We sell garden tools online and want a robotic lawn mower for owners of small and mid-sized gardens who would rather not mow. It works alone inside a buried boundary wire, day after day, in rain, dust and clippings, and the owner hoses it down. Children and pets may be near, so it must notice what it drives into, stop when lifted, and have a stop control that anyone can find and push. EN IEC 60335-2-107 applies.

It reaches the buyer by parcel and goes back the same way if it disappoints, so it must survive the courier and be light enough to carry with one hand. Owners change worn blades and a tired battery themselves, with common hand tools and without opening the housing of the electronics.

The charging station exists. Its two sprung pins stand 44 mm apart, 178 mm above the lawn, on a head 70 mm wide and 18 mm high. It gives 21 V and 1.5 A.

| Target | Value |
|---|---|
| Volume | 20,000 a year |
| Lawn | up to 500 m² |
| Cutting width | 180 mm |
| Cutting height, set by hand | at least 25 to 55 mm, steps of 10 mm or less |
| Slope | 20° |
| Battery | 20 V class |
| Mowing per charge | 2 h at 33 W average |
| Length, width, height | at most 660, 430, 280 mm |
| Mass | at most 9.5 kg |
| Obstacles felt when driving forward | all above 40 mm high |
| Push on the stop control | at most 30 N, anywhere on it |
| Blades at rest after a stop | within 2 s |
| Protection | IP45 |
| Drop in its carton | 0.8 m |

The designer's answer:

**What the lawn asks of the drive**

I plan for 8 kg. On 20° the slope pulls 8 × 9.81 × sin 20° = 27 N, and rolling in grass, taken as a tenth of the load, adds 7 N. With wheels of 95 mm radius that is 34 × 0.095 / 2 = 1.6 N·m each, or 3.2 N·m if one wheel does all the work in a turn. A 15 W planetary gearmotor with a 169:1 reduction gives 4.3 N·m at 33 rpm, which is 0.33 m/s.

Two hours at 33 W take 66 Wh. Ten 18650 cells, five in series and two in parallel, hold 18 V × 4 Ah = 72 Wh.

**Driven wheels behind, casters in front**

A steered axle can't turn on the spot in a corner of the wire. Two driven wheels and two free casters can. The battery lies behind the axle and the cutter 120 mm ahead of it, which should put about 72% of the mass on the driven wheels. The climb then needs a grip of 34 / (0.72 × 8 × 9.81 × cos 20°) = 0.64, so the tyres carry two staggered rows of lugs 8 mm high.

The gearmotors lie in line across the body, with 26 mm between their ends. I don't hang the wheels on the gearboxes: the middle of the tyre stands 50 mm outside the gearbox face. A stainless shaft runs in a 6901 bearing in a cap, which cuts the overhang to 19 mm.

**Small swinging blades on a motor that moves**

A rigid bar would pass every stone's blow to the motor. Three blades that swing freely fold back instead. Their tips sweep 180 mm, and at 2,800 rpm they run at 26 m/s. The motor gives 0.2 N·m, or 59 W.

A belt from a fixed motor would have to follow the changing cutting height, so the motor drives the disc directly and rides in a cup that moves with it. The cup slides in an acetal guide with 0.2 mm play a side and keeps 50 mm of engagement at every height. Cup and height screw are PBT-GF30, because nylon swells in the damp and would use up that play.

**Forty millimetres in less than one turn**

A single-start screw of 8 mm pitch would need five turns. Six starts with a 48 mm lead move the blades from 20 to 60 mm in 300° of a dial, in nine positions 5 mm apart. So steep a thread can run back under load. About 1.1 kg and 6 N from the bellows make 17 N × 48 / 2π = 130 N·mm. A ball pressed with 14 N into 120° notches at 24 mm radius resists with 14 × tan 30° × 24 = 194 N·mm before friction, so it holds.

The screw hangs in a steel yoke on the guide, not in the console. The cover can then come off and leave the cutter in place; the dial slips onto a stem with one flat, so it goes back in the right position.

**A shell that feels**

A bumper strip at the nose misses what touches the sides. Here the whole ASA shell floats on four rubber posts, 8 mm fore and aft and 4 mm sideways, and two magnets in it move over three-axis Hall sensors. A skirt screwed to the shell reaches down to 34 mm. With straight sides it would end 169 mm from the middle and leave a strip some 25 mm wide on each side, where an object lower than the shell's edge at 63 mm, or a child's foot, meets the tyre unfelt. So it steps out in a toe in front of each tyre, to 196 mm. The slots of the comb at its nose are only 6 mm high, since stakes thinner than 10 mm could slip into taller ones. At full speed the mower carries 0.5 × 8 × 0.33² = 0.44 J. The posts, at 6 N/mm together, take 0.19 J over 8 mm. The rest goes into the tub's wall through a broad lip, not through a sensor.

Lifted by its shell, the mower would hang its other 6.4 kg, or 63 N, on four ball joints. After 2 mm of lift, a liner under the grip hooks below a lug of the tub, and the skirt hooks under the tub's screw bosses. The casters drop 8 mm when the nose leaves the ground, and magnets on their stems report it.

**One push to stop**

A bar of 103 × 33 mm stands behind the lid, clear of it. Two springs hold it up with 10 N and reach 17 N at 6 mm, so it trips at 1.5 mm with about 12 N. A guided stem in its middle carries one magnet over two sensors and sinks wherever the bar is pressed. One channel drops a relay that feeds all three drives; the controller reads both and brakes the motors.

**Keeping the hose out**

Separate boxes for motors, boards and battery would need a gland for every cable. One PP-GF30 tub with a cover takes them all, the battery in a bay of its floor, with a silicone gasket squeezed from 5 to 4 mm under 14 screws. Each drive plugs in on O-rings and has a lip seal on its shaft. A bellows closes the moving cutter, an O-ring the dial, foam the console and the battery bay. A membrane vent evens out the pressure.

**What the pieces ask of their processes**

At 20,000 a year the plastic pieces are injection moulded, with draft and even walls; the display's window and the foam gaskets are die cut. Where a bearing or the cup needs a parallel seat, the bore is cut after moulding. The shaft is turned, the yoke and blades are stamped, and the caster pins are cold headed. Tyres are TPE, stretched over a bead and keyed to the wheel.

**Cables, assembly and service**

The main board lies flat at the rear. The cutter's cables hang in a loop for the 40 mm lift, cleats carry the front cables past the cutter, and the panel's cable has slack so that the cover can be lifted before its plug is pulled.

Drives, guide, cutter and casters go into the tub first, then boards and battery. The console is built onto the cover, and the cover closes the tub. Shell, skirt and wheels come last. The owner reaches the blades from below with a hex key. The battery sits in its own bay outside the electronics' space, under a hatch with four screws.

**Check against the brief**

- Size: met, about 600 × 392 × 250 mm, the width over the skirt's toes.
- Mass: 8 kg by estimate, to be weighed.
- Cutting width: met, 180 mm. Height: met, 20 to 60 mm in 5 mm steps.
- Slope: torque met, 3.2 against 4.3 N·m at worst. Grip on wet grass is to be tested, and so are the set screws between gearmotor and wheel shaft, and standing still, since there is no brake, only shorted windings and gear drag.
- Battery: met, 18 V nominal and 21 V full.
- Run time: not shown. A new pack holds 72 against 66 Wh, but the charging diode keeps it a little short of full. An ageing pack will fall short. Both call for cells of more than 2 Ah. The 33 W average is to be tested.
- Lawn: two hours sweep 0.33 × 0.18 × 7,200 = 428 m², overlaps included. Coverage of 500 m² over several charges is to be tested.
- Obstacles: met in nominal sizes only. The comb's slots end at 34 + 6 = 40 mm, so a higher stake meets the skirt, however thin. The toes reach 196 mm from the middle, and still 196 − 4 = 192 mm with the shell pushed aside, which is where the tyre ends. Moulding tolerances and the shell's 2 mm of upward float have yet to be reckoned in, with lower slots and wider toes to make up for them. So low a skirt presses more grass down ahead of the blades, and the cut has to be tested with it.
- Stop control: to be tested. The springs ask for 12 N in the middle, and I estimate 21 N at an edge. The second channel acts only through the controller; a fault analysis has to show that this is enough, or it must drop the relay too.
- Stop when lifted: to be tested. The grip is at the tail, so the casters stay loaded at first. Until they drop, the tilt sensor and the bump sensors, over which the shell rises, have to report it, and their trip points have to be set for that.
- Blades at rest in 2 s, IP45, the standard and the carton drop: to be tested. The cutter's shaft has only its motor's bearing seals; if they leak, it needs a lip seal. In the drop I watch the push-on clip by which the height screw hangs. The mower must be packed at the lowest cut, where the cup lands on its guide and spares the clip.
- Station: met in its sizes. The port is about 84 × 26 mm, and each contact is 20 mm wide to forgive a crooked approach. Docking on soft ground is to be tested, since the head has only 4 mm of room above and below.
- Owner service: met for blades and battery, with a 3 mm hex key and a cross-head screwdriver; the tub stays shut.
- Volume: the processes suit 20,000 a year; not costed.

design.py (build123d, millimetres) builds the pieces and their assembly, and ends with product, the parts list, where each made piece names the folder of its shop programs. Its other words: bodies: what moves as one, the first standing still; joins: how the copies of a body hold; joints: a tree, each at 0 in the pose drawn; holds_by: the pair that keeps a setting, or hand, or load; lifted: off the floor for this move; stops: copies that meet at the end of a range; loops: pins that close a linkage; couples: gears, screws, belts and cables; followers: pushed along until they touch; rolls: how it runs on the floor; springs: their two ends; cables: drawn only; order: each copy with the way it comes from, and how far; show: about six seconds of the product at work; along: threaded on before the wire is fixed; flexes: a piece that bends as the hinge; yearly: how many are made in a year; spec: the ratings, loads, sizes and flows of such a product; drives: what moves each axis. Part 1 of 3:

FILE: design.py
"""Robotic lawn mower, 20 V, 180 mm cut. x is its right, y forward, z up; the origin lies on the lawn under the rear axle."""

import math
from functools import cache

from build123d import *


# ---- Axes
AXLE = 95  # height of the drive axle
CUTTER_Y = 120  # the dial and the cutter share this axis
CUT_HEIGHT, LIFT = 40, 20  # blades above the lawn, and their travel each way
LEAD, STARTS = 48, 6  # height screw
DIAL_TURN, DIAL_STEPS = 360 * LIFT / LEAD, 9
CASTER_X, CASTER_Y, TRAIL, CASTER_DROP = 72, 308, 22, 8
HINGE_Y, HINGE_Z, LID_OPEN = 172, 231, 100
STOP_Y, STOP_TRAVEL = -61, 6
FLOAT, SIDE_FLOAT, HOOK_GAP = 8, 4, 2  # shell and skirt give this far fore and aft, sideways and upward

# ---- Shell. Its ribs run from the tail round the right side to the nose: foot, waist, cove, shoulder, crest, rim, middle.
SHELL_WALL, SHELL_FOOT, SHELL_MIDDLE, SHELL_HEM = 3.4, 40, 226, 63
SHELL_RIBS = [
    [(0, -184), (0, -160, 128), (0, -143, 190), (0, -130, 226), (0, -112, 225), (0, -92, 225), (0, -50)],
    [(46, -183), (45, -159, 128), (44, -142, 190), (44, -130, 226), (40, -112, 225), (34, -92, 225), (12, -49)],
    [(80, -180), (78, -157, 128), (76, -141, 190), (76, -129, 226), (70, -111, 225), (56, -91, 225), (20, -47)],
    [(104, -177), (101, -155, 128), (98, -139, 186), (95, -124, 212), (86, -102, 224), (66, -84, 225), (25, -44)],
    [(132, -173), (128, -152, 128), (125, -138, 190), (120, -122, 230), (106, -92, 234), (72, -75, 225), (28, -40)],
    [(168, -168), (164, -149, 128), (162, -139, 195), (158, -121, 245), (130, -82, 246), (76, -66, 225), (30, -35)],
    [(190, -158), (186, -141, 128), (184, -133, 197), (181, -116, 247), (142, -70, 248), (78, -56, 225), (31, -29)],
    [(197, -112), (193, -100, 128), (190, -92, 200), (187, -78, 249), (144, -52, 249), (79, -42, 225), (32, -20)],
    [(197, -30), (193, -30, 128), (189, -30, 205), (186, -28, 250), (144, -22, 249), (79, -18, 226), (32, -5)],
    [(195, 40), (191, 38, 128), (187, 32, 205), (183, 22, 243), (140, 18, 246), (77, 16, 227), (32, 18)],
    [(190, 136), (186, 126, 118), (183, 92, 188), (175, 58, 233), (130, 50, 240), (75, 46, 229), (31, 42)],
    [(181, 152), (177, 146, 115), (163, 114, 176), (144, 74, 230), (104, 66, 231), (73, 62, 230), (31, 58)],
    [(178, 178), (174, 174, 112), (158, 148, 163), (141, 116, 229), (100, 106, 231), (71, 92, 230), (30, 80)],
    [(175, 245), (171, 242, 110), (152, 228, 152), (133, 210, 219), (92, 200, 229), (66, 140, 231), (28, 110)],
    [(172, 330), (168, 325, 112), (140, 312, 150), (124, 298, 205), (80, 285, 224), (62, 172, 231), (26, 130)],
    [(167, 390), (161, 380, 110), (132, 354, 150), (117, 340, 201), (72, 320, 221), (56, 190, 231), (23, 142)],
    [(126, 414), (122, 407, 112), (108, 391, 150), (95, 374, 212), (56, 332, 222), (42, 198, 231), (17, 149)],
    [(65, 424), (62, 417, 112), (56, 403, 155), (48, 388, 216), (30, 338, 223), (22, 202, 231), (9, 153)],
    [(0, 427), (0, 420, 112), (0, 406, 155), (0, 390, 216), (0, 340, 223), (0, 203, 231), (0, 154)],
]
SHELL_BLENDS = (8, 10, 8, 14, 10)  # how far the five corners of a rib are rounded
SHELL_EDGE = [(-240, 125, 0), (-147, 125, 14), (-86, 212, 60), (-10, 222, 200), (48, 219, 34), (104, 140, 120), (117, SHELL_HEM, 8), (225, SHELL_HEM, 0), (480, 76, 0)]  # lower edge and wheel arch: y, z, radius
OPENING = [(72, -97, 20), (76, -28, 60), (70, 60, 200), (59, 194, 14), (20, 202, 60)]  # round the console: x, y, radius
GRIP = [(z, [(x, y, 60), (x + 46, y + 29, 2), (x + 46, y + 50, 2)]) for z, x, y in ((116, 76, -180), (128, 76, -177), (132, 75, -173), (185, 80, -159), (190, 79, -155), (203, 70, -133))]  # height, and the corner of its back
GRIP_X, GRIP_Y, GRIP_BOSS_Z, GRIP_TOWER = 64, -149, 160, 16  # screws of the grip's liner
PORT_W, PORT_H, PORT_Z = 84, 26, 178  # charging port in the nose
BUMP_AT, BUMP_BOSS, BUMP_Z = [(0, 215, 0), (-86, -20, 90)], 12, 207  # the bump sensors' magnets: x, y and the turn of the board under each
TRIM_GAP, TRIM_WALL = 0.2, 3
TRIM_HALF, TRIM_NOSE = 152, 399.5
TRIM_INNER = [(230, 20, 1), (230, 62, 1), (96, 62, 4), (90, 110, 6), (102, 137, 6), (73, 330, 24), (25, 339, 80)]
TRIM_EDGE_Z, TRIM_SLOPE = 236, 9  # its lower edge lies in a plane that falls toward the nose
TRIM_BEVEL = (1.5, 3)  # along its inner edge: depth and width
TRIM_NOTCH = [(47, 368, 6), (56, 440, 1)]
TRIM_SCREWS = [(s * x, y, z) for s in (1, -1) for x, y, z in ((120, 105, 218), (108, 215, 211), (62, 352, 204))]
POSTS = [(s * x, y) for x, y in ((93, -88), (62, 280)) for s in (1, -1)]
POST_FLEX_Z, POST_BALL_Z, POST_BALL, POST_SPIGOT, POST_BOOT, POST_D, POST_FLOOR, SOCKET_D, SOCKET_H = 173, 200, 10, 6.4, 10, 20, 3, 15.6, 14

# ---- Chassis
WALL, COVER_WALL = 3, 2.5
TUB_HALF, TUB_REAR, TUB_FRONT, RIM = 108, -124, 368, 140
TUB = [(TUB_HALF, TUB_REAR, 28), (TUB_HALF, TUB_FRONT, 50)]
FLOOR_REAR, FLOOR_MID, FLOOR_FRONT = 55, 74, 92
FLANGE, EAR, EAR_FOOT, GROOVE_DEPTH = 7.5, 10.5, RIM - 15, 4
RIM_SCREWS = [(s * (TUB_HALF + EAR), y, 90 - 90 * s) for s in (1, -1) for y in (-85, 45, 135, 225, 310)]
RIM_SCREWS += [(s * x, y, turn) for s in (1, -1) for x, y, turn in ((40, TUB_REAR - EAR, -90), (45, TUB_FRONT + EAR, 90))]
LUG_HALF, LUG_Y, HOOK_Z = GRIP_X - GRIP_TOWER / 2 - SIDE_FLOAT, -157, EAR_FOOT - HOOK_GAP
WELL_R, WELL_TOP, WELL_MOUTH, GUIDE_SCREW_R, GUIDE_SCREWS = 76, 108, 58.5, 68, 6
WELL_PIN, WELL_PIN_AT = 4, (0, GUIDE_SCREW_R)
BAY_Y, BAY_TOP = -70, 100
PACK_W, PACK_L, PACK_H, CELL = 94, 69, 39, 18.4  # ten 18650 cells
PACK_LEAD = (-26, -96)
HATCH_SCREWS = [(x, BAY_Y + y) for x in (60, -60) for y in (26, -26)]
FOAM, FOAM_GAP = 2, 1.3
SWITCH_AT, SWITCH_HOLE, SWITCH_PANEL = (-85, -98), 23, 2
VENT_AT, VENT_HOLE = (0, 262), 10
CLEAT_X, CLEAT_Y, CLEAT_Z = 94.5, (85, 160), 123
DECK, SPINE_TOP = 160, 204
SPINE, SPINE_CLEAT_X = [(77, -108, 22), (78, 60, 100), (70, 236, 22)], 66
CONTACT_X, CONTACT_Y, CONTACT_W, CONTACT_T, CONTACT_STUD = 22, 348, 20, 1.2, 4
SKIRT, SKIRT_DECK = [(170, 70, 0), (167, 170, 0), (160, 405, 70)], [(166, 70, 0), (163, 170, 0), (145, 399, 70)]  # at its foot and at its top
SKIRT_FOOT, SKIRT_LEDGE, SKIRT_LIP, COMB_PITCH, COMB_SLOTS, COMB_HIGH = 34, 62, 8, 18, 11, 6
SKIRT_TOES, SKIRT_TOE_TOP = [(196, 60, 0), (196, 120, 8), (160, 140, 0)], 60  # they cover the tyres in front, under the shell's edge
SKIRT_REAR = [(90, SKIRT_FOOT, 0), (110, 75, 20), (112, HOOK_Z, 0)]  # its end follows the tyre: y, z, radius
SKIRT_SCREWS = [(s * x, y, 90 - s * (90 - turn)) for s in (1, -1) for x, y, turn in ((155, 165, 8), (144, 300, 6), (106, 383, 62))]  # x, y and the way to the shell's wall

# ---- Drive: heights along the axle from the middle of the mower
WHEEL_R, TREAD_R, RIM_R, WHEEL_IN, WHEEL_W = 95, 87, 72, 144, 48
LUGS, LUG_SPLIT, SPOKES, WHEEL_POSE = 16, 19, 6, 7
RIM_BEAD, RIM_BEAD_AT, RIM_KEYS = 2, 176, 4
MOUNT, MOUNT_SCREW_R, MOUNT_BORE = 119, 34, 47.4
GEAR_D, GEAR_SPIGOT, GEAR_PCD, GEAR_SHAFT, GEAR_FLAT = 42, 25, 32, 8, 3  # 42 mm planetary gearmotor's flange
BEARING_AT, SEAL_AT, HUB_AT, NUT_AT, SHAFT_END = 147, 153.5, 162.5, 180, 191.5
WHEEL_BEARING, CASTER_BEARING, CASTER_BEARING_AT = (24, 6), (22, 7), 5  # 6901 and 608: outside and width; their seats are bored after moulding
SHAFT_D, SHAFT_FLATS, SOCKET_OD, SHAFT_SCREW, SHAFT_SCREWS_AT = 12, 9, 18, 5, (129, 137)
CASTER_R, CASTER_W, STEM_D, STEM_FOOT, STEM_CLIP, STEM_TOP, SLEEVE_TOP = 35, 26, 8, 70, 127, 131, 118
STEM_R = STEM_D / 2 - 0.08  # it must drop freely in bushes that a moulded bore closes in
FORK_HALF, FORK_GAP, FORK_TOP = 19.5, 16.2, 89

# ---- Cutter: heights above the blades, but those of guide, screw and yoke above the lawn
BLADE_R, BLADE_L, BLADE_W, BLADE_T, BLADE_EYE, BLADE_HOLE, BLADE_BEVEL, BLADE_LAND = 63.5, 35, 18, 0.6, 9, 6.3, 15, 0.1
DISC_R, HUB_FACE, HUB_TOP, HUB_SCREW_R, HUB_SET_Z = 72, 10, 27, 15.5, 21.5
CUP_FLOOR, CUP_TOP, CUP_R, CUP_FLANGE_R, CUP_STOP, CUP_NOTCH = 29, 133, 41.5, 44, 120, 100
CUP_KEYS, CUP_KEY_W, GUIDE_BORE = (0, 90, 180), 4.2, 2 * CUP_R + 0.4  # the keys let the cup in one way only
HUB_PILOT, HUB_R, HUB_FLANGE, HUB_BOSS, HUB_WASHER = 14, 20.5, 6, 20, 3
MOTOR_D, MOTOR_L, MOTOR_PCD, MOTOR_SHAFT, MOTOR_FLAT, MOTOR_SHOULDER, MOTOR_TAP = 57, 46, 40, 8, 3.5, 12, 10
GUARD_SCREW_R, GUARD_DROP, NUT_SCREW_R, STUD_Z = 34.5, 4, 46, 128
BELLOWS_FLANGE, BELLOWS_IN, BELLOWS_OUT, BELLOWS_LEGS = 1.5, 50.4, 59.2, 12
BEAD_FOOT_R, BEAD_TOP_R, MOTOR_SEAL = 39.3, 61, 50
GUIDE_FOOT, GUIDE_FLANGE, GUIDE_TOP = 90, WELL_TOP + WALL + BELLOWS_FLANGE, CUT_HEIGHT - LIFT + CUP_STOP
SCREW_FOOT, SCREW_TOP, SCREW_ROOT, SCREW_CREST, SCREW_JOURNAL = 143, 197, 28.4, 31, 12
DRIVE_D, DRIVE_FLAT, DRIVE_FOOT, DRIVE_TOP, NO_STUD = 10.6, 3.5, 202.5, 219, 180
YOKE_T, YOKE_W, YOKE_BEND, YOKE_LEG, YOKE_END, YOKE_SCREW_R, YOKE_TURN = 2, 36, 2, 54, 70, 63, 40
YOKE_FOOT, YOKE_UNDER = GUIDE_FLANGE + 19, SCREW_TOP + 0.2

# ---- Console
CONSOLE = [(72, -102, 22), (75, 30, 200), (63, 196, 16)]
PANEL_Z, CONSOLE_WALL = 219, 2.5
CONSOLE_SCREWS = [(s * x, y) for s in (1, -1) for x, y in ((54, -92), (64, -10), (60, 80), (50, 184))]
KEYS, KEY_PITCH, KEY_Y, KEY_D = 6, 16.5, -8, 11
DISPLAY_Y, DISPLAY_W, DISPLAY_H = 27, 62, 32
STOP_W, STOP_L, STOP_TOP, STOP_COLLAR = 103, 33, 246, 229
STOP_PIN_Z, STOP_SPRING_X, STOP_MAGNET, STOP_SENSOR_X = 222.5, 30, 12, 2.1
STOP_STEM, STOP_SLEEVE_TOP, STOP_SLEEVE_WALL, STOP_SLIT = STOP_MAGNET + 3.6, 237.2, 2.6, 8
DIAL_R, DIAL_CAP_R, DIAL_FLOOR, DIAL_TOP, DIAL_HUB, DIAL_POSE = 41, 30, 222.2, 236, 16, 55
DIAL_HUB_FOOT, DIAL_BOSS_FOOT, DIAL_CAP_EASE = 203, 208, 0.8
DIAL_SEAL_BORE, DIAL_SEAL_SEAT, DIAL_SEAL_LEAD, SEAL_LEAD_IN = 19.3, 2.6, 1.5, 18  # seat of the 15.5 x 2 O-ring under a lead-in to ISO 3601-2: length and degrees
DETENT_R, DETENT_BALL, DETENT_Z, DETENT_FOOT = 24, 5, 221.1, 207.4
NOTCH_D, NOTCH_ANGLE = 6.2, 120  # the detent's conical notches: flat enough for the dry ball to climb out
LID = [(55, -20, 0), (65, -1, 0), (61, 95, 0), (46.5, 181, 0)]
LID_FOOT, LID_SHOULDER, LID_WALL, LID_KNUCKLE, LID_REST, LID_TAB, LID_TAB_Y = 226, 235, 2.2, 49, 24, 32, 60
LID_MAGNETS = [(58, 8), (-58, 8)]
RAIN_PINS = [(-66, -42), (-66, -32)]

# ---- Boards: width, length, middle y, underside z; screws and plugs are in the mower's x and y
BOARD_T = 1.6
MAIN_BOARD, MAIN_SCREWS = (176, 116, -18, 124), [(x, y) for x in (80, -80) for y in (-69, 33)]
MAIN_RESTS = [(9, BAY_Y, BAY_TOP), (0, 36, FLOOR_MID)]
FRONT_BOARD, FRONT_SCREWS = (176, 36, CASTER_Y, RIM), [(x, CASTER_Y) for x in (38, -38)]
PANEL_BOARD, PANEL_SCREWS = (108, 110, -15, 206.4), [(x, y) for x in (45, -45) for y in (-27, 32)]
PANEL_NOTCH, PANEL_NOTCHES = 8, [(1, 12), (-1, -46)]  # the leads of display and rain pins come down through these: side and y
BUMP_BOARD, BUMP_SCREWS, BUMP_PLUG = (52, 20, 0, 192), [(20, 0), (-20, 0)], (9, 0)  # about its sensor
PLUGS = {"battery": (PACK_LEAD[0], -68), "switch": (-62, -68), "left": (-4, -70), "right": (22, -70), "cutter": (-48, 32), "hall": (-26, 33), "panel": (22, 33), "front": (56, 33), "charge": (-79, 17),
         "loom": (56, 299), "bump 1": (14, 24), "bump 2": (-24, 12), "keys": (0, -36), "display": (38, PANEL_NOTCHES[0][1]), "rain": (-38, PANEL_NOTCHES[1][1])}

# ---- Screws: pilots of the thread-forming sizes, pitches of the metric ones, clearance holes
PILOT = {4.2: 3.35, 3.5: 2.8, 2.9: 2.3}
PITCH = {4: 0.7, 5: 0.8, 8: 1.25}
CLEAR = {4.2: 4.6, 4: 4.5, 3.5: 3.9, 2.9: 3.2}
PRESS, STRETCH, GLUE = 0.08, 0.6, 0.2  # a press fit in a moulded hole only centres: a shoulder, knurl or groove holds the part. Rubber grips by its stretch.
SLIP, SHUT = 0.6, 3.5  # degrees: the least draft, and the lean of faces on which the mould's halves shut
GATE_ROOM = 0.7  # for the vestige of a gate
ROOT = 1  # radius at the foot of ribs, bosses and thin walls; main walls meet in half their thickness
CUT = Mode.SUBTRACT


# ---------------------------------------------------------------- sketches and features

def lean(draft, height):
    return math.tan(math.radians(draft)) * abs(height)


def rounded(corners, grow=0.0):
    """A face from corners (x, y, radius) that run anticlockwise, grown all round."""
    points, arcs = [Vector(x, y) for x, y, _ in corners], []
    for k, point in enumerate(points):
        a, b = (point - points[k - 1]).normalized(), (points[(k + 1) % len(points)] - point).normalized()
        turn = math.atan2(a.cross(b).Z, a.dot(b))
        out = Vector(a.Y + b.Y, -a.X - b.X).normalized()
        point += out * grow / math.cos(turn / 2)
        r = max(corners[k][2] + math.copysign(1, turn) * grow, 0.4) if corners[k][2] else 0
        run = r * abs(math.tan(turn / 2))
        arcs.append((point - a * run, point - out * math.copysign(r / math.cos(turn / 2) - r, turn), point + b * run))
    edges = []
    for arc, following in zip(arcs, arcs[1:] + arcs[:1]):
        if (arc[0] - arc[2]).length > 1e-6:
            edges.append(Edge.make_three_point_arc(*arc))
        edges.append(Edge.make_line(arc[2], following[0]))
    return Face(Wire(edges))


def outline(half, z=0.0, grow=0.0):
    """A plan that is the same left and right, from the corners of its right half."""
    return Pos(0, 0, z) * rounded([*half, *[(-x, y, r) for x, y, r in half[::-1]]], grow)


def oblong(w, l, r=0.0, y=0.0):
    return [(w / 2, y - l / 2, r), (w / 2, y + l / 2, r)]


def section(*points):
    """Half a section (radius, height), to be revolved about z."""
    return Face(Wire.make_polygon([(r, 0, z) for r, z in points]))


def block(half, z0, z1, grow=0.0, draft=1.0, mode=Mode.ADD):
    """A drafted pad or pocket that has the plan at z0 and narrows toward z1."""
    add(Solid.make_loft([outline(half, z0, grow).outer_wire(), outline(half, z1, grow - lean(draft, z1 - z0)).outer_wire()], ruled=True), mode=mode)


def peg(d, z0, z1, draft=1.0, mode=Mode.ADD):
    """A drafted boss or hole, d across at z0, that narrows toward z1."""
    plane, high = Plane((0, 0, z0), (1, 0, 0), (0, 0, z1 - z0)), abs(z1 - z0)
    add(Solid.make_cone(d / 2, d / 2 - lean(draft, high), high, plane) if draft else Solid.make_cylinder(d / 2, high, plane), mode=mode)


def bore(d, z0, z1):
    peg(d, z0, z1, 0, CUT)


def pilot(screw, mouth, end):
    peg(PILOT[screw], mouth, end, SLIP, CUT)


def lead_in(d, mouth, way):
    """A chamfer at the mouth of a bore that runs up (1) or down (-1) from it."""
    peg(d + 1, mouth, mouth + 0.7 * way, 45, CUT)


def tip(d, end, way):
    """A chamfer on the end of a spigot that points up (1) or down (-1)."""
    add(turned((d / 2 - 0.5, end), (d / 2 + 0.3, end), (d / 2 + 0.3, end - 0.8 * way)), mode=CUT)


def corners(piece, *heights, inside=True):
    """The sharp edges of a piece's level faces at these heights: those from which a wall rises, or else those at which it falls away."""
    ups = {edge: flat.normal_at() for flat in piece.faces().filter_by(Plane.XY) if any(abs(flat.center().Z - z) < 0.01 for z in heights) for edge in flat.edges()}
    sharp = [(edge, wall) for wall in piece.faces() for edge in wall.edges() if edge in ups and abs(wall.normal_at(edge @ 0.5).Z) < 0.9]
    return ShapeList(edge for edge, wall in sharp if (wall.distance_to(edge @ 0.5 + ups[edge] * 0.1) < 0.07) == inside)


def sector(r0, r1, z0, z1, angle, middle):
    """A low lug of so many degrees about z."""
    add(Solid.revolve(section((r0, z0), (r1, z0), (r1, z1), (r0, z1)), angle, Axis.Z).rotate(Axis.Z, middle - angle / 2))


def ring(r, count, start=0.0):
    return [Rot(0, 0, start + 360 * k / count) * Pos(r, 0) for k in range(count)]


def frames(places):
    """A frame at each x, y, turned about z."""
    return [Pos(x, y) * Rot(0, 0, turn) for x, y, turn in places]


def gusset(root, nose, z0, z1, thick):
    """A rib along x that spans root at z0 and nose at z1."""
    ends = [Pos((a + b) / 2, 0) * outline(oblong(b - a, thick - 2 * lean(SLIP, z - z0)), z) for (a, b), z in ((root, z0), (nose, z1))]
    add(Solid.make_loft([end.outer_wire() for end in ends], ruled=True))


def sideways(y=0.0, z=0.0):
    """Two frames whose z points out to the right and to the left."""
    return [Pos(0, y, z) * Rot(0, 0, turn) * Rot(0, 90, 0) for turn in (0, 180)]


# ---------------------------------------------------------------- shell and trim

def blend(points, t):
    """The point at t on the smooth curve that a row of points draws."""
    i = min(math.floor(t), len(points) - 4)
    s = t - i
    weights = ((1 - s) ** 3, 3 * s ** 3 - 6 * s * s + 4, -3 * s ** 3 + 3 * s * s + 3 * s + 1, s ** 3)
    return tuple(sum(w * p[k] for w, p in zip(weights, points[i:i + 4])) / 6 for k in range(3))


@cache
def shell_ribs():
    ribs = []
    for foot, *corners, middle in SHELL_RIBS:
        keys = [Vector(*foot, SHELL_FOOT), *map(Vector, corners), Vector(*middle, SHELL_MIDDLE)]
        rib = [keys[0]]
        for before, key, after, size in zip(keys, keys[1:], keys[2:], SHELL_BLENDS):
            rib += [key + (other - key) * min(size / (other - key).length, 1 / 3) for other in (before, after)]
        ribs.append([tuple(p) for p in (rib[0] * 2 - rib[1], *rib, keys[-1], keys[-1] * 2 - rib[-1])])
    return ribs + [[(-x, y, z) for x, y, z in rib] for rib in ribs[-2:0:-1]]


@cache
def shell_point(u, v):
    ribs = shell_ribs()
    return Vector(blend([blend(ribs[(math.floor(u) + k) % len(ribs)], v) for k in (-1, 0, 1, 2)], u % 1))


@cache
def shell_form(out=0.0):
    """The solid body, so far outside the shell's skin."""
    around, up, rows = 3 * (len(SHELL_RIBS) - 1), 3 * (len(shell_ribs()[0]) - 3), []
    for j in range(up + 1):
        rows.append([])
        for i in range(around + 1):
            u, v = i / 3, j / 3
            normal = (shell_point(u + 0.01, v) - shell_point(u - 0.01, v)).cross(shell_point(u, v + 0.01) - shell_point(u, v)).normalized()
            p = shell_point(u, v) + normal * out
            rows[-1].append((p.X if 0 < i < around else 0, p.Y, {0: SHELL_FOOT, up: SHELL_MIDDLE + out}.get(j, p.Z)))
    right = Face.make_surface_from_array_of_points(rows, tol=0.05, min_deg=3, max_deg=3)
    skin = [right, right.mirror(Plane.YZ)]
    ends = [Face(Wire([face.edges().sort_by(Axis.Z)[k] for face in skin])) for k in (0, -1)]
    return Solid(Shell(skin + ends)).fix()


@cache
def grip_form(out=0.0):
    """The bulge in the tail, with its sloping ledge and the bead along its lower edge."""
    return Solid.make_loft([outline(plan, z + out / 2 * (k > 0), out).outer_wire() for k, (z, plan) in enumerate(GRIP)], ruled=True)


@cache
def under_shell():
    """All that lies under the shell's lower edge, but for the bosses between the wheel arches."""
    with BuildPart() as under:
        extrude(Plane.YZ * rounded([(SHELL_EDGE[0][0], 0, 0), (SHELL_EDGE[-1][0], 0, 0), *SHELL_EDGE[::-1]]), 260, both=True)
        block([(TUB_HALF, POSTS[0][1] - 14, 0), (TUB_HALF, 0, 0)], DECK, SHELL_MIDDLE, draft=0, mode=CUT)
    return under.part


@cache
def shell_room():
    with BuildPart() as room:
        add(shell_form(-SHELL_WALL))
        add(grip_form(-SHELL_WALL))
        mouth = POST_BALL_Z - SOCKET_H / 2
        with BuildPart(mode=CUT):  # bosses
            with Locations(*POSTS):
                peg(SOCKET_D + 4.6, 250, mouth, SLIP)
                peg(SOCKET_D, mouth, mouth + SOCKET_H, SLIP, CUT)
                peg(SOCKET_D - 2, mouth + SOCKET_H, 250, SLIP, CUT)
            with Locations(*TRIM_SCREWS):
                peg(13, 24, -2.5)
            with Locations(*frames(BUMP_AT)):
                peg(BUMP_BOSS + 0.6, 240, BUMP_Z, SLIP)
                bore(8 + GLUE, BUMP_Z, BUMP_Z + 3)
                peg(7, BUMP_Z + 3, 240, SLIP, CUT)
            with Locations(*frames(SKIRT_SCREWS)):
                peg(9.6, HOOK_Z + 52, HOOK_Z, SLIP)
                gusset((0, 24), (0, 24), HOOK_Z + 44, HOOK_Z + 1, 2.6)
                pilot(4.2, HOOK_Z, HOOK_Z + 52)
            block(oblong(2 * GRIP_X, 2.2, y=GRIP_Y), GRIP_BOSS_Z + 36, GRIP_BOSS_Z + 2, draft=SLIP)
            with Locations(*frames((x, GRIP_Y, -90) for x in (GRIP_X, -GRIP_X))):
                peg(9.3, GRIP_BOSS_Z + 38, GRIP_BOSS_Z, SLIP)
                gusset((0, 16), (0, 16), GRIP_BOSS_Z + 34, GRIP_BOSS_Z + 1, 2.2)
                pilot(4.2, GRIP_BOSS_Z, GRIP_BOSS_Z + 38)
        skin = room.faces().filter_by(GeomType.BSPLINE).sort_by(SortBy.AREA)[-2:]
        fillet([edge for face in skin for edge in face.edges() if edge.is_closed], ROOT)
        fillet([edge for edge in room.edges() if edge.length > GRIP_X and abs((edge @ 0.5).Y - GRIP_Y) < 1.5 and (edge @ 0.5).Z > GRIP_BOSS_Z + 20], ROOT)  # the grip's rib
    return room.part


@cache
def shell_recesses():
    """The console's opening and the seats of the trim's bosses."""
    with BuildPart() as cuts:
        block(OPENING, 260, 210, grow=2.8, draft=5)
        with Locations(*TRIM_SCREWS):
            peg(8.4, 24, 0)
            peg(CLEAR[3.5], 1, -4, 0)
    return cuts.part


def shell_port():
    with BuildPart() as port:
        with Locations(Pos(0, 0, PORT_Z) * Rot(-90, 0, 0)):
            block(oblong(PORT_W + 4, PORT_H + 4, 8), 470, 385, draft=1.5)
    return port.part


def make_shell():
    with BuildPart() as shell:
        add(shell_form())
        add(grip_form())
        add(under_shell(), mode=CUT)
        add(shell_room(), mode=CUT)
        add(shell_recesses(), mode=CUT)
        add(shell_port(), mode=CUT)
    return shell.part


TRIM_PLANE = Pos(0, 0, TRIM_EDGE_Z) * Rot(-TRIM_SLOPE, 0, 0)


@cache
def trim_outside():
    with BuildPart() as band:
        with Locations(TRIM_PLANE):
            block(oblong(2 * TRIM_HALF, 420, y=250), 0, 100, draft=2)
        block(TRIM_INNER, 252, 206, grow=5, draft=12, mode=CUT)
        block(TRIM_NOTCH, 252, 160, grow=2, draft=3, mode=CUT)
        block([(200, TRIM_NOSE, 0), (200, 450, 0)], 170, 252, draft=-1, mode=CUT)  # a flat for the gate
        add(shell_form(TRIM_GAP + TRIM_WALL), mode=Mode.INTERSECT)
        skin, inner = band.faces().filter_by(GeomType.BSPLINE).sort_by(SortBy.AREA)[-2:], outline(TRIM_INNER, SHELL_MIDDLE + TRIM_WALL).outer_wire()
        edges = [edge for face in skin for edge in face.edges() if inner.distance_to(edge @ 0.5) < 9 and abs((edge @ 0.5).X) > 1]
        chamfer(edges, *TRIM_BEVEL)
    return band.part


@cache
def trim_room():
    with BuildPart() as room:
        add(shell_form(TRIM_GAP))
        with BuildPart(mode=CUT):
            with Locations(*TRIM_SCREWS):
                peg(7.4, 24, 0)
                pilot(3.5, 0, 12)
    return room.part


def make_trim():
    with BuildPart() as trim:
        add(trim_outside())
        add(trim_room(), mode=CUT)
    return trim.part


def make_grip_liner():  # it hooks under the tub's lug, so that the grip carries the mower; its front edge and its towers stop the tail's float
    foot, front = HOOK_Z - SKIRT_LIP, TUB_REAR + lean(1.5, RIM - HOOK_Z) - FLOAT
    plan = [(GRIP_X + 13, GRIP_Y - 13, 10), (GRIP_X + 13, front, 4)]
    with BuildPart() as liner:
        block(plan, foot, HOOK_Z, grow=lean(1.5, SKIRT_LIP), draft=1.5)
        with Locations((GRIP_X, GRIP_Y), (-GRIP_X, GRIP_Y)):
            peg(GRIP_TOWER, HOOK_Z, GRIP_BOSS_Z)
        block(plan, foot, HOOK_Z - COVER_WALL, grow=-COVER_WALL, draft=1.5, mode=CUT)
        with GridLocations(LUG_HALF - 2, 0, 3, 1):
            block([(1, GRIP_Y - 12, 0), (1, front - 1, 0)], HOOK_Z - 1, foot + 1)
        with Locations((GRIP_X, GRIP_Y), (-GRIP_X, GRIP_Y)):
            peg(GRIP_TOWER - 2 * COVER_WALL + 0.1, HOOK_Z - COVER_WALL, GRIP_BOSS_Z - COVER_WALL, mode=CUT)
            bore(CLEAR[4.2], GRIP_BOSS_Z - COVER_WALL, GRIP_BOSS_Z)
    return liner.part


def make_post_boot():  # 60 Shore A; the four centre the shell with 6 N a millimetre; a screw and washer hold its floor
    with BuildPart() as boot:
        r, eye, out, floor, high = POST_BOOT / 2, POST_SPIGOT / 2 - 0.2, POST_D / 2, POST_FLOOR + 0.4, 2 * (POST_FLEX_Z - DECK)
        revolve(section((eye, 0), (out, 0), (out, 6), (out - 0.5, 9), (out - 0.5, high - 9), (out, high - 6), (out, high), (r, high), (r, floor), (eye, floor)), Axis.Z)
    return boot.part


def make_post_head():  # its barb bites into the boot
    collar, r = 2 * POST_FLEX_Z - DECK - POST_BALL_Z, (POST_BOOT + STRETCH) / 2
    with BuildPart() as head:
        Sphere(POST_BALL / 2)
        peg(7.4, collar, 0, 0)
        peg(POST_D - 3, collar, collar + 2, 0)
        revolve(section((0, collar), (r, collar), (r, collar - 5), (r + 0.7, collar - 5), (r - 0.6, collar - 8), (0, collar - 8)), Axis.Z)
        bore(20, 4.2, 6)
        peg(4, collar - 8, 5, SLIP, CUT)
    return head.part


def make_post_socket():  # the ball snaps through its lip
    with BuildPart() as socket:
        r, h = (SOCKET_D + STRETCH) / 2, SOCKET_H / 2
        revolve(section((6.4, -h), (r, -h), (r, h - 1), (r - 0.6, h), (4.6, h), (3, 4.2), (4.4, 0), (4.4, -3)), Axis.Z)
        Sphere(POST_BALL / 2 + 0.05, mode=CUT)
    return socket.part


# ---------------------------------------------------------------- chassis

def tub_side(z):
    return TUB_HALF - lean(1.5, RIM - z)


@cache
def tub_form(wall=0.0):
    """The tub as a solid, or with a wall the room in it."""
    hollow, proud = WALL / 2 + wall, 1.5 * WALL - wall  # each corner has half the wall inside, and one wall more outside
    with BuildPart() as tub:
        block(TUB, RIM, FLOOR_REAR + wall, grow=-wall, draft=1.5)
        for y, z in ((52, FLOOR_MID), (236, FLOOR_FRONT)):
            block([(150, y, 0), (150, 420, 0)], 40, z + wall, grow=wall, draft=5, mode=CUT)
        with Locations((0, CUTTER_Y)):
            peg(206 + 2 * wall, 40, FLOOR_MID + wall, 2, CUT)
            peg(2 * (WELL_R + 1 + wall), 40, WELL_TOP + wall, 1, CUT)
        fillet([edge for edge in tub.edges() if abs((edge @ 0.5).X) < TUB_HALF - 20 and edge.bounding_box().size.Z > 1 and (edge @ 0.5).Z < FLOOR_MID], 4 * WALL - wall)
        fillet(corners(tub, FLOOR_MID + wall, FLOOR_FRONT + wall, WELL_TOP + wall), hollow)
        fillet([edge for edge in corners(tub, FLOOR_REAR + wall, FLOOR_MID + wall, inside=False) if abs((edge @ 0.5).X) < TUB_HALF - 20 and (edge @ 0.5).Y > 0], proud)
        fillet(corners(tub, FLOOR_FRONT + wall, inside=False), proud)
        block(oblong(PACK_W + 2.6, PACK_L + 2.6, 3, BAY_Y), 40, BAY_TOP + wall, grow=wall, mode=CUT)
        fillet(corners(tub, BAY_TOP + wall), hollow)
        for screws, board in ((MAIN_SCREWS, MAIN_BOARD), (FRONT_SCREWS, FRONT_BOARD)):  # pedestals, cored from below
            with Locations(*screws):
                peg(14 + 2 * wall, 40, top := board[3] - 9 - WALL + wall, 1.5, CUT)
            fillet(corners(tub, top), ROOT + wall)
        fillet(corners(tub, FLOOR_REAR + wall, FLOOR_FRONT + wall, inside=False), ROOT)  # the hatch's gasket needs the floor flat round the bay
    return tub.part


def make_tub():
    groove = RIM - GROOVE_DEPTH
    with BuildPart() as tub:
        add(tub_form())
        block(TUB, RIM, groove - WALL, grow=FLANGE)
        fillet(corners(tub, groove - WALL), WALL / 2)
        with BuildPart() as lug:  # the grip's liner carries the mower by this lug
            block([(LUG_HALF, LUG_Y, 4), (LUG_HALF, TUB_REAR + 2, 0)], RIM, EAR_FOOT)
            block([(LUG_HALF - WALL, LUG_Y + WALL, 2.5), (LUG_HALF - WALL, TUB_REAR + 4, 0)], EAR_FOOT, RIM - WALL, mode=CUT)
            fillet(corners(lug, RIM - WALL), WALL / 2)
        with Locations(*frames(RIM_SCREWS)):  # each boss joins the flange over its whole width, and a rib ties it to the wall
            peg(8.6, RIM, EAR_FOOT)
            with Locations((-2.5, 0)):
                block(oblong(4, 8.6), RIM, groove - WALL)
            gusset((-EAR - 2, 0), (-EAR - 2, 0), groove - 1, EAR_FOOT, 2.6)
            pilot(4.2, RIM, EAR_FOOT)
        with Locations(*sideways(z=AXLE)):  # seats of the drives
            peg(MOUNT_BORE + 8.4, tub_side(AXLE) - 2, MOUNT)
            with Locations(*ring(MOUNT_SCREW_R, 4, 45)):
                peg(8.8, tub_side(AXLE) - 2, MOUNT)
                with Locations((-5, 0)):
                    block(oblong(4, 2.4), tub_side(AXLE) - 2, MOUNT)
                pilot(4.2, MOUNT, MOUNT - 11.5)
            bore(MOUNT_BORE, tub_side(AXLE) - 6, MOUNT)
            bore(MOUNT_BORE + 4.8, MOUNT - 1.55, MOUNT)
        add(tub_form(WALL), mode=CUT)
        block(TUB, RIM, RIM - 0.8, grow=0.7 - WALL, draft=45, mode=CUT)  # leads the cover's lip in, and clears its root
        with BuildPart(mode=CUT) as channel:
            block(TUB, RIM, groove, grow=5.6, draft=2)
            block(TUB, groove, RIM, grow=-0.5, draft=2, mode=CUT)
            fillet(corners(channel, groove, inside=False), 0.8)
        with Locations((0, CUTTER_Y)):
            bore(2 * WELL_MOUTH, WELL_TOP, WELL_TOP + WALL)
            with Locations(*ring(GUIDE_SCREW_R, GUIDE_SCREWS)):  # blind bosses; the guide lands on them
                peg(8.6, WELL_TOP + 1, GUIDE_FLANGE)
                peg(8.6, WELL_TOP + 1, GUIDE_FLANGE - 16.2)
                pilot(4.2, GUIDE_FLANGE, GUIDE_FLANGE - 14.2)
            with Locations(WELL_PIN_AT):  # clocks the bellows and the guide
                peg(WELL_PIN, WELL_TOP + 1, GUIDE_FLANGE + WALL + 2, SLIP)
                tip(WELL_PIN - 0.2, GUIDE_FLANGE + WALL + 2, 1)
        with Locations(*HATCH_SCREWS):
            peg(8.6, FLOOR_REAR + 1, FLOOR_REAR + 17)
            pilot(4.2, FLOOR_REAR, FLOOR_REAR + 14.8)
        for screws, board in ((MAIN_SCREWS, MAIN_BOARD), (FRONT_SCREWS, FRONT_BOARD)):
            with Locations(*screws):
                peg(6.6, board[3] - 10, board[3])
                pilot(2.9, board[3], board[3] - 9)
        for x, y, floor in MAIN_RESTS:  # ribs that take the push of the plugs
            with Locations((x, y)):
                block(oblong(2.6, 12), floor + 1, MAIN_BOARD[3], draft=SLIP)
        with Locations((CASTER_X + 3, CASTER_Y), (-CASTER_X - 3, CASTER_Y)):  # ribs that brace the casters' sleeves against a kerb
            block(oblong(60, 2.4), FLOOR_FRONT + 1, SLEEVE_TOP - 11, draft=SLIP)
        with Locations((CASTER_X, CASTER_Y), (-CASTER_X, CASTER_Y)):
            block(oblong(2.4, 118, y=-4), FLOOR_FRONT + 1, SLEEVE_TOP - 11, draft=SLIP)
            peg(17, FLOOR_FRONT + 1, SLEEVE_TOP, SLIP)
            bore(10 - PRESS, FLOOR_FRONT, SLEEVE_TOP)
            lead_in(10 - PRESS, SLEEVE_TOP, -1)
            tip(16.5, SLEEVE_TOP, 1)
        for y in (-14, 14):  # ribs that bear on the battery
            block(oblong(PACK_W + 3, 2, y=BAY_Y + y), BAY_TOP + 1, FLOOR_REAR + PACK_H + 0.2)
        for y in CLEAT_Y:  # ribs that stiffen the walls and carry the cables
            with Locations((CLEAT_X, y), (-CLEAT_X, y)):
                block(oblong(22, 2.4), FLOOR_MID + 1, CLEAT_Z + 5, draft=SLIP)
                block(oblong(6, 8), CLEAT_Z + 6, CLEAT_Z - 3, draft=2, mode=CUT)
        with Locations(PACK_LEAD):
            block(oblong(13.2, 11.2), BAY_TOP, BAY_TOP + WALL, draft=0, mode=CUT)
        with Locations(SWITCH_AT):
            bore(SWITCH_HOLE, FLOOR_REAR, FLOOR_REAR + WALL)
            bore(SWITCH_HOLE + 5, FLOOR_REAR + SWITCH_PANEL, FLOOR_REAR + WALL)
    return tub.part


def make_rim_gasket():  # 30 Shore A, 4 x 5, squeezed to 4 x 4
    with BuildPart() as gasket:
        extrude(outline(TUB, RIM - GROOVE_DEPTH, 4.5) - outline(TUB, RIM - GROOVE_DEPTH, 0.5), 5, dir=(0, 0, 1))
        chamfer(gasket.edges().group_by(Axis.Z)[-1], 1)
    return gasket.part


@cache
def cover_form(wall=0.0):
    with BuildPart() as cover:
        block(TUB, RIM, DECK - wall, grow=-WALL - 0.4 - wall, draft=2)
        block(TUB, RIM, RIM - 3, grow=-WALL - 0.4 - wall, draft=-2 if wall else 2)
        block(SPINE, DECK - 4, SPINE_TOP - wall, grow=1.7 - wall, draft=2)
        with Locations((BUMP_AT[1][0] + 8, BUMP_AT[1][1])):  # room for the rear bump sensor
            block(oblong(44, BUMP_BOARD[0] + 12, 6), DECK - 4, SPINE_TOP - wall, grow=1.7 - wall, draft=2)
        fillet([edge for edge in cover.edges() if edge.bounding_box().size.Z > 30 and -TUB_HALF + 20 < (edge @ 0.5).X < 0 and abs((edge @ 0.5).Y - BUMP_AT[1][1]) < 40], 3 + wall)
        fillet(corners(cover, SPINE_TOP - wall, inside=False), COVER_WALL / 2)  # outside, the posts and the console's gasket need the faces flat to their edges
        fillet(corners(cover, DECK - wall) + corners(cover, DECK - wall, inside=False), ROOT)
    return cover.part


def make_cover():
    with BuildPart() as cover:
        add(cover_form())
        block(TUB, RIM, RIM + COVER_WALL, grow=FLANGE)
        fillet(corners(cover, RIM, RIM + COVER_WALL), COVER_WALL / 2)
        with Locations(*[Pos(x, y) * Rot(0, 0, turn - 90) for x, y, turn in RIM_SCREWS]):
            block([(5.5, -6, 0), (5.5, 5, 3)], RIM, RIM + COVER_WALL)
            bore(CLEAR[4.2], RIM, RIM + COVER_WALL)
        add(cover_form(COVER_WALL), mode=CUT)
        under = SPINE_TOP - COVER_WALL
        block(oblong(102, 114, 6, PANEL_BOARD[2]), SPINE_TOP, under, mode=CUT)  # for the panel's screws and plug
        with Locations((0, CUTTER_Y)):
            bore(62, under, SPINE_TOP)
            with Locations((SPINE_CLEAT_X, 0)):  # holds the front bump sensor's cable clear of the cutter
                gusset((-7, 8.5), (-7, 8.5), under + 1, under - 14, 2.2)
                block(oblong(3.8, 8), under - 14, under - 6, draft=2, mode=CUT)
        with Locations(*CONSOLE_SCREWS):
            bore(CLEAR[3.5], under, SPINE_TOP)
        with Locations(*POSTS):
            peg(POST_SPIGOT, DECK, DECK + POST_FLOOR)
            peg(7.4, DECK - 1, DECK - 12)
            pilot(3.5, DECK + POST_FLOOR, DECK - 10.2)
        with Locations(*frames(BUMP_AT)), Locations(*BUMP_SCREWS):
            peg(6.6, under, BUMP_BOARD[3] + BOARD_T)
            pilot(2.9, BUMP_BOARD[3] + BOARD_T, under + 0.7)
        with Locations((CONTACT_X, CONTACT_Y), (-CONTACT_X, CONTACT_Y)):
            bore(CLEAR[4] - 0.3, DECK - COVER_WALL, DECK)
            bore(7.6, DECK - 1.15, DECK)
            with Locations((CONTACT_W / 2 + 1.2, 0), (-CONTACT_W / 2 - 1.2, 0)):
                block(oblong(2, 14), DECK, DECK + 2.5)
        with Locations(VENT_AT):
            bore(VENT_HOLE, DECK - COVER_WALL, DECK)
    return cover.part


@cache
def skirt_form(wall=0.0):
    """The skirt as a solid, or with a wall the room in it."""
    with BuildPart() as form:
        loft([outline(SKIRT, SKIRT_FOOT, -wall), outline(SKIRT_DECK, HOOK_Z - wall, -wall)], ruled=True)
        block(SKIRT_TOES, SKIRT_FOOT, SKIRT_TOE_TOP - wall, grow=-wall, draft=2)
        block(oblong((COMB_SLOTS - 1) * COMB_PITCH - 2, 36, 4, SKIRT[-1][1] + 2), HOOK_Z, SKIRT_LEDGE - wall, grow=wall, draft=2, mode=CUT)  # a ledge stiffens the comb
        block([(TUB_HALF + SIDE_FLOAT, 0, 0), (TUB_HALF + SIDE_FLOAT, TUB_FRONT + FLOAT, TUB[1][2])], HOOK_Z, HOOK_Z - SKIRT_LIP, grow=tub_side(HOOK_Z) - TUB_HALF + wall, draft=1.5, mode=CUT)
        if not wall:
            extrude(Plane.YZ * rounded([(0, SKIRT_FOOT, 0), *SKIRT_REAR, (0, HOOK_Z, 0)]), 200, both=True, mode=CUT)
    return form.part


def make_skirt():  # it floats with the shell: the lip of its deck meets the tub's wall at the end of the float, and the deck hooks under the tub's bosses
    deck, ledge, nose = HOOK_Z - COVER_WALL, SKIRT_LEDGE - COVER_WALL, SKIRT[-1][1]
    with BuildPart() as skirt:
        add(skirt_form())
        add(skirt_form(COVER_WALL), mode=CUT)
        with Locations(*frames(SKIRT_SCREWS)):
            bore(CLEAR[4.2], deck, HOOK_Z)
        with BuildPart():
            with Locations(*frames((0, y, turn) for y in (122, 185, 250, 318) for turn in (0, 180))):
                gusset((TUB_HALF + 14, 170), (155, 170), deck + 1, deck - 54, 2.4)
            with Locations(*frames(((k - COMB_SLOTS / 2) * COMB_PITCH, nose, 90) for k in range(1, COMB_SLOTS))):  # a rib behind each tooth
                gusset((-14, 0), (-6, 0), ledge + 1, SKIRT_FOOT + 1, 2.2)
            add(skirt_form(COVER_WALL), mode=Mode.INTERSECT)
            add(skirt_form(), mode=Mode.INTERSECT)
        with Locations((0, nose)), GridLocations(COMB_PITCH, 0, COMB_SLOTS, 1):  # comb that stands the grass up
            block(oblong(10, 24), SKIRT_FOOT, SKIRT_FOOT + COMB_HIGH, draft=5, mode=CUT)
    return skirt.part


HATCH_SEAL = oblong(108, 84, 6)


def make_battery_hatch():
    top = FLOOR_REAR - FOAM_GAP
    with BuildPart() as hatch:
        block(oblong(134, 90, 10, BAY_Y), top, top - COVER_WALL, draft=3)
        with Locations((0, BAY_Y)):  # rim round the gasket
            block(HATCH_SEAL, top, FLOOR_REAR - 0.2, grow=2.3)
            block(HATCH_SEAL, FLOOR_REAR, top, grow=0.2, mode=CUT)
        with Locations(*HATCH_SCREWS):
            peg(8, top, FLOOR_REAR)
            bore(CLEAR[4.2], top - COVER_WALL, FLOOR_REAR)
        with Locations((0, BAY_Y)), GridLocations(0, 16, 1, 6):  # ribs that keep it flat on the gasket
            block(oblong(108, 2), top - COVER_WALL, top - 8.5, draft=2)
    return hatch.part


def make_hatch_gasket():  # seals the bay; its inner edge presses the pack's end frames up
    with BuildPart() as gasket:
        extrude(outline(HATCH_SEAL) - outline(oblong(PACK_W + 2, PACK_L - 8, 3)), FOAM, dir=(0, 0, 1))
    return gasket.part


CONTACT_HEEL, CONTACT_FOOT, CONTACT_HIGH, CONTACT_BEND, CONTACT_CORNER = 8, 22, 30, 1.5, 3


def make_charging_contact():
    with BuildPart() as contact:
        t, r = CONTACT_T, CONTACT_BEND
        blade = rounded([(-CONTACT_HEEL, 0, 0), (CONTACT_FOOT, 0, r + t), (CONTACT_FOOT, CONTACT_HIGH, 0), (CONTACT_FOOT - t, CONTACT_HIGH, 0), (CONTACT_FOOT - t, t, r), (-CONTACT_HEEL, t, 0)])
        extrude(Plane.YZ * blade, CONTACT_W / 2, both=True)
        fillet(contact.edges().filter_by(Axis.Y).group_by(Axis.Z)[-1], CONTACT_CORNER)
        bore(CONTACT_STUD, 0, t)
    return contact.part


def board_blank(size, screws):
    width, length, y, _ = size
    with BuildPart() as board:
        extrude(outline(oblong(width, length, 3)), BOARD_T, dir=(0, 0, 1))
        with Locations(*[(a, b - y) for a, b in screws]):
            bore(CLEAR[2.9], 0, BOARD_T)
    return board.part


def make_main_board():
    return board_blank(MAIN_BOARD, MAIN_SCREWS)


def make_front_board():
    return board_blank(FRONT_BOARD, FRONT_SCREWS)


def make_panel_board():
    with BuildPart() as board:
        add(board_blank(PANEL_BOARD, PANEL_SCREWS))
        with Locations(*[(s * PANEL_BOARD[0] / 2, y - PANEL_BOARD[2]) for s, y in PANEL_NOTCHES]):
            block(oblong(2 * PANEL_NOTCH, PANEL_NOTCH, 2), 0, BOARD_T, draft=0, mode=CUT)
    return board.part


def make_bump_board():
    return board_blank(BUMP_BOARD, BUMP_SCREWS)


# ---------------------------------------------------------------- drive

def flange_ears(z0, z1):
    with Locations(*ring(MOUNT_SCREW_R, 4, 45)), Locations(Rot(0, 0, -90)):
        block([(9, -11, 0), (4.5, 5, 4)], z0, z1)
        bore(CLEAR[4.2], z0, z1)


def make_motor_mount():  # a spigot on each side enters an O-ring
    outer = MOUNT + WALL
    with BuildPart() as mount:
        flange_ears(MOUNT, outer)
        peg(MOUNT_BORE + 8, MOUNT, outer)
        for z0, z1 in ((MOUNT, MOUNT - 4), (outer, outer + 4)):
            peg(MOUNT_BORE - 0.3, z0, z1)
            peg(GEAR_D + 0.8, z1, z0, mode=CUT)
            tip(MOUNT_BORE - 0.45, z1, math.copysign(1, z1 - z0))
        bore(GEAR_SPIGOT + 0.2, MOUNT, outer)
        lead_in(GEAR_SPIGOT + 0.2, MOUNT, 1)
        with Locations(*ring(GEAR_PCD / 2, 4, 45)):
            bore(CLEAR[4], MOUNT, outer)
    return mount.part


def make_bearing_cap():  # 6901-2RS bearing, between a step here and the shaft's shoulder, and 12 x 22 x 7 seal
    foot, r, end = MOUNT + WALL, MOUNT_BORE / 2, SEAL_AT + 7.5
    with BuildPart() as cap:
        flange_ears(foot, foot + WALL)
        peg(2 * r + 8, foot, foot + 6.5)
        revolve(section((0, foot + 6.5), (r + 3.85, foot + 6.5), (15.2, BEARING_AT - 1), (15, BEARING_AT + 7), (14.2, BEARING_AT + 8.5), (14, end), (0, end)), Axis.Z)
        seat, step, seal = (WHEEL_BEARING[0] - PRESS) / 2, BEARING_AT + WHEEL_BEARING[1], 11 - PRESS / 2
        revolve(section((0, foot), (r + 2.4, foot), (r + 2.4, foot + 1.55), (r, foot + 1.55), (r - 0.05, foot + 6), (seat, BEARING_AT - 0.4), (seat, step), (seal, step),
                        (seal, end - 0.4), (seal + 0.4, end), (0, end)), Axis.Z, mode=CUT)
    return cap.part


SHAFT_FOOT, SHAFT_BORE, SHAFT_RELIEF = MOUNT + 4, 18.6, (6.2, 2)
SHAFT_PROFILE = [(SOCKET_OD / 2 + 0.8, BEARING_AT - 3.5), (7.3, BEARING_AT - 1), (7.3, BEARING_AT), (SHAFT_D / 2, BEARING_AT), (SHAFT_D / 2, NUT_AT - 1.2), (SHAFT_D / 2 - 0.6, NUT_AT), (4, NUT_AT),
                 (4, SHAFT_END - 0.8), (3.2, SHAFT_END)]


def make_wheel_shaft():  # two set screws bear on the flat of the gearmotor's 8 mm shaft; M8 for the wheel nut
    r, bore_r, floor = SOCKET_OD / 2, GEAR_SHAFT / 2, SHAFT_FOOT + SHAFT_BORE
    with BuildPart() as shaft:
        revolve(section((0, floor + 2.9), (bore_r - 0.1, floor + 0.6), (bore_r, floor), (bore_r, SHAFT_FOOT + 0.4), (bore_r + 0.4, SHAFT_FOOT), (r - 0.4, SHAFT_FOOT), (r, SHAFT_FOOT + 0.4),
                        (r, BEARING_AT - 2.7), *SHAFT_PROFILE[1:], (0, SHAFT_END)), Axis.Z)
        add(tube(SHAFT_RELIEF[0], SHAFT_D, NUT_AT, NUT_AT + SHAFT_RELIEF[1]), mode=CUT)
        with Locations(*ring(SHAFT_FLATS / 2 + 2, 2)):
            block(oblong(4, 14), HUB_AT, NUT_AT, draft=0, mode=CUT)
        with Locations(*[Pos(0, 0, z) * Rot(0, 90, 0) for z in SHAFT_SCREWS_AT]):
            bore(SHAFT_SCREW, 1, SOCKET_OD)
    return shaft.part

WHEEL_OUT, WHEEL_WEB, WHEEL_HUB_R = WHEEL_IN + WHEEL_W, WHEEL_IN + 22, 24
CAP_SEAT, CAP_NECK, CAP_LEDGE = WHEEL_OUT - 1.5, 20.6, 2.4


def cap_windows():  # under the ledges that hold the hub cap; the three sides that stand free in the hub lean for the shut-off
    top, foot = CAP_SEAT - CAP_LEDGE, WHEEL_WEB - WALL
    spread = lean(SHUT, top - foot)
    ends = outline(oblong(3.6, 7), top), Pos(lean(SLIP, top - foot) / 2 - spread / 2, 0) * outline(oblong(3.6 + spread + lean(SLIP, top - foot), 7 + 2 * spread), foot)
    with BuildPart() as windows:
        with Locations(*ring(CAP_NECK - 0.9, 3)):
            add(Solid.make_loft([end.outer_wire() for end in ends], ruled=True))
    return windows.part


def rim_bead(r):  # its steep side keeps the tyre on, which is pushed over its ramp
    return [(r, RIM_BEAD_AT - 0.4), (r + RIM_BEAD, RIM_BEAD_AT), (r + RIM_BEAD - 0.05, RIM_BEAD_AT + 1), (r, RIM_BEAD_AT + 6)]


def make_wheel():
    web, back = WHEEL_WEB, WHEEL_WEB - WALL
    with BuildPart() as wheel:
        revolve(section((RIM_R + 4, WHEEL_IN), (RIM_R + 4, WHEEL_IN + 2.2), (RIM_R + 0.5, WHEEL_IN + 2.5), *rim_bead(RIM_R + 0.15), (RIM_R, WHEEL_OUT), (RIM_R - 2.3, WHEEL_OUT), (RIM_R - 2.7, web),
                        (0, web), (0, back), (RIM_R - 2.6, back), (RIM_R - 2.2, WHEEL_IN)), Axis.Z)
        fillet(corners(wheel, web, back), ROOT)
        with Locations(*ring(0, SPOKES, -90)):  # windows between the spokes
            block([(4.8, 27, 2), (26, 62, 3), (9, 67.5, 30)], web, back, mode=CUT)
        with BuildPart() as spokes:  # each spoke is a loop of two ribs that rises between hub and rim
            with Locations(*ring(46.5, SPOKES, 30)), Locations(Rot(0, 0, -90)):
                block([(8.2, -25, 0), (7, 24, 0)], web - 1, WHEEL_OUT, draft=0.8)
                block([(5.8, -21.4, 3), (4.7, 22, 2.5)], WHEEL_OUT, web, draft=0.8, mode=CUT)
            fillet(corners(spokes, web), ROOT)
            revolve(section((0, WHEEL_OUT - 8), (WHEEL_HUB_R + 1, WHEEL_OUT - 8), (38, WHEEL_OUT - 0.5), (57, WHEEL_OUT - 0.5), (RIM_R - 4, WHEEL_OUT - 7), (RIM_R, WHEEL_OUT - 7), (RIM_R, WHEEL_OUT + 1),
                            (0, WHEEL_OUT + 1)), Axis.Z, mode=CUT)
        peg(2 * WHEEL_HUB_R + 0.4, web, CAP_SEAT, SLIP)
        peg(2 * WHEEL_HUB_R - 5, CAP_SEAT, web, SLIP, CUT)
        peg(SHAFT_D + 6.4, back, NUT_AT, SLIP)  # hub
        peg(SHAFT_D + 6.4, back, HUB_AT, SLIP)
        fillet([edge for edge in corners(wheel, web) if edge.is_closed], ROOT)
        with Locations(*ring(CAP_NECK + 1.1, 3)):
            block(oblong(2, 6), CAP_SEAT - CAP_LEDGE, CAP_SEAT)
        add(cap_windows(), mode=CUT)
        with Locations(*ring(15, SPOKES, 30)):  # the hub's ribs
            block(oblong(14, 2.2), web, NUT_AT - 1)
        with Locations(*ring(RIM_R + 0.6, RIM_KEYS)):  # keys for the tyre
            block(oblong(3.4, 3.4), WHEEL_IN + 2.5, WHEEL_IN + 26, draft=SLIP)
        with BuildSketch(Plane.XY.offset(HUB_AT)):
            Circle(SHAFT_D / 2 + 0.03)
            Rectangle(SHAFT_FLATS + 0.06, 20, mode=Mode.INTERSECT)
        extrude(amount=NUT_AT - HUB_AT, mode=CUT)
        chamfer(wheel.faces().filter_by(Plane.XY).filter_by_position(Axis.Z, HUB_AT, HUB_AT)[0].inner_wires()[0].edges(), 0.4)
    return wheel.part


TYRE_IN, TYRE_PART, TYRE_LEAD = WHEEL_IN + 2.5, WHEEL_IN + LUG_SPLIT, 2


def make_tyre():  # stretched by 2% over the rim
    r, high = RIM_R - 1.6, WHEEL_R - TREAD_R
    with BuildPart() as tyre:
        revolve(section((r + 0.5, TYRE_IN), (TREAD_R - 0.5, TYRE_IN), (TREAD_R, TYRE_PART), (TREAD_R - 0.6, WHEEL_OUT - 2.5), (TREAD_R - 3, WHEEL_OUT), (RIM_R + 0.6, WHEEL_OUT), (r, WHEEL_OUT - TYRE_LEAD),
                        *rim_bead(r + 0.15)[::-1]), Axis.Z)
        revolve(section((RIM_R + 5.4, WHEEL_OUT), (RIM_R + 6, WHEEL_OUT - 0.8), (RIM_R + 7.4, WHEEL_OUT - 0.8), (RIM_R + 8, WHEEL_OUT)), Axis.Z, mode=CUT)  # ring in the side wall
        for start, end in ((0, WHEEL_OUT - 1), (180 / LUGS, TYRE_IN)):  # two staggered rows of lugs
            with Locations(*ring(TREAD_R, LUGS, start)), Locations(Rot(0, 0, -90)):
                block([(6, -3, 0), (3.4, high, 1.2)], TYRE_PART, end, draft=1)
        revolve(section((TREAD_R, WHEEL_OUT), (WHEEL_R - 2.5, WHEEL_OUT - 3), (WHEEL_R + 1, WHEEL_OUT - 9), (WHEEL_R + 1, WHEEL_OUT)), Axis.Z, mode=CUT)
        with Locations(*ring(79.6, 24, 7.5)):  # cored from the inner side
            block(oblong(8, 16.5, 2), TYRE_IN, WHEEL_OUT - 5, draft=0.7, mode=CUT)
        with Locations(*ring(RIM_R - 0.6, RIM_KEYS)):
            block(oblong(6, 3.6), TYRE_IN, WHEEL_IN + 27, draft=SLIP, mode=CUT)
    return tyre.part


def make_hub_cap():
    r, seat, bead = CAP_NECK, CAP_SEAT, CAP_SEAT - CAP_LEDGE - 0.1
    with BuildPart() as cap:
        revolve(section((0, seat + 4), (r - 1, seat + 4), (WHEEL_HUB_R, seat + 1.6), (WHEEL_HUB_R, seat), (r, seat), (r, bead), (r + 0.6, bead), (r + 0.6, bead - 0.8), (r - 0.3, seat - 6.5), (r - 1.3, seat - 6.5),
                        (r - 1.5, seat + 0.6), (r - 2.9, seat + 2), (0, seat + 2)), Axis.Z)
    return cap.part


# ---------------------------------------------------------------- casters

def fork_gap():
    with BuildPart() as gap:
        block([(FORK_GAP + 0.3, -70, 3), (FORK_GAP + 0.3, 12, 3)], 0, FORK_TOP - 4, draft=SLIP)
        fillet(corners(gap, FORK_TOP - 4, inside=False), WALL / 2)
    return gap.part


def make_caster_fork():
    side = rounded([(-TRAIL - 11, 24, 9), (-TRAIL + 8, 24, 9), (10, 66, 0), (15.2, 66, 0), (15.2, FORK_TOP, 4), (-TRAIL - 2, FORK_TOP, 10)])
    with BuildPart() as fork:
        extrude(Plane.YZ * side, FORK_HALF, both=True, taper=1)
        add(fork_gap(), mode=CUT)
        peg(STEM_D + 7, FORK_TOP - 3, STEM_FOOT)
        fillet(corners(fork, FORK_TOP - 4), WALL / 2)
        bore(2 * STEM_R - PRESS, STEM_FOOT, FORK_TOP)  # the stem's knurl bites here
        lead_in(2 * STEM_R - PRESS, FORK_TOP, -1)
        with Locations(sideways(-TRAIL, CASTER_R)[0]):
            bore(STEM_D + 0.1, -FORK_HALF, FORK_HALF)
    return fork.part


CASTER_HUB = CASTER_BEARING_AT + CASTER_BEARING[1]


def make_caster_wheel():  # two 608-2RS bearings, each between a step and a spacer
    r, w, seat, step, face = CASTER_R, CASTER_W / 2, (CASTER_BEARING[0] - PRESS) / 2, CASTER_BEARING_AT, CASTER_HUB
    half = [(seat - 1.1, step), (seat, step), (seat, face - 0.4), (seat + 0.4, face), (13.6, face), (13.8, 1.5), (r - 3.6, 1.5), (r - 3.4, w), (r - 1.6, w), (r - 0.6, w - 4)]
    with BuildPart() as wheel:
        revolve(section((seat - 1.2, 0), *half, (r, 1.6), (r, -1.6), *[(a, -b) for a, b in half[::-1]]), Axis.Z)
    return wheel.part


PIN_R, CLIP_GROOVE, AXLE_CLIP = STEM_D / 2 - 0.02, (7, 0.95), FORK_HALF + 0.1  # groove of DIN 6799
STEM_PROFILE = [(0, STEM_FOOT), (STEM_R - 0.5, STEM_FOOT), (STEM_R, STEM_FOOT + 0.5), (STEM_R, FORK_TOP), (7, FORK_TOP), (7, FLOOR_FRONT - 1), (STEM_R, FLOOR_FRONT - 1), (STEM_R, STEM_TOP - 0.5),
                (STEM_R - 0.5, STEM_TOP), (0, STEM_TOP)]
AXLE_PROFILE = [(0, -FORK_HALF - 2.5), (6, -FORK_HALF - 2.5), (6.5, -FORK_HALF - 2), (6.5, -FORK_HALF), (PIN_R, -FORK_HALF), (PIN_R, AXLE_CLIP + 2.5), (PIN_R - 0.5, AXLE_CLIP + 3), (0, AXLE_CLIP + 3)]


def grooved_pin(profile, clip):
    with BuildPart() as pin:
        revolve(section(*profile), Axis.Z)
        add(tube(CLIP_GROOVE[0], STEM_D + 1, clip, clip + CLIP_GROOVE[1]), mode=CUT)
    return pin.part


def make_caster_stem():
    return grooved_pin(STEM_PROFILE, STEM_CLIP)
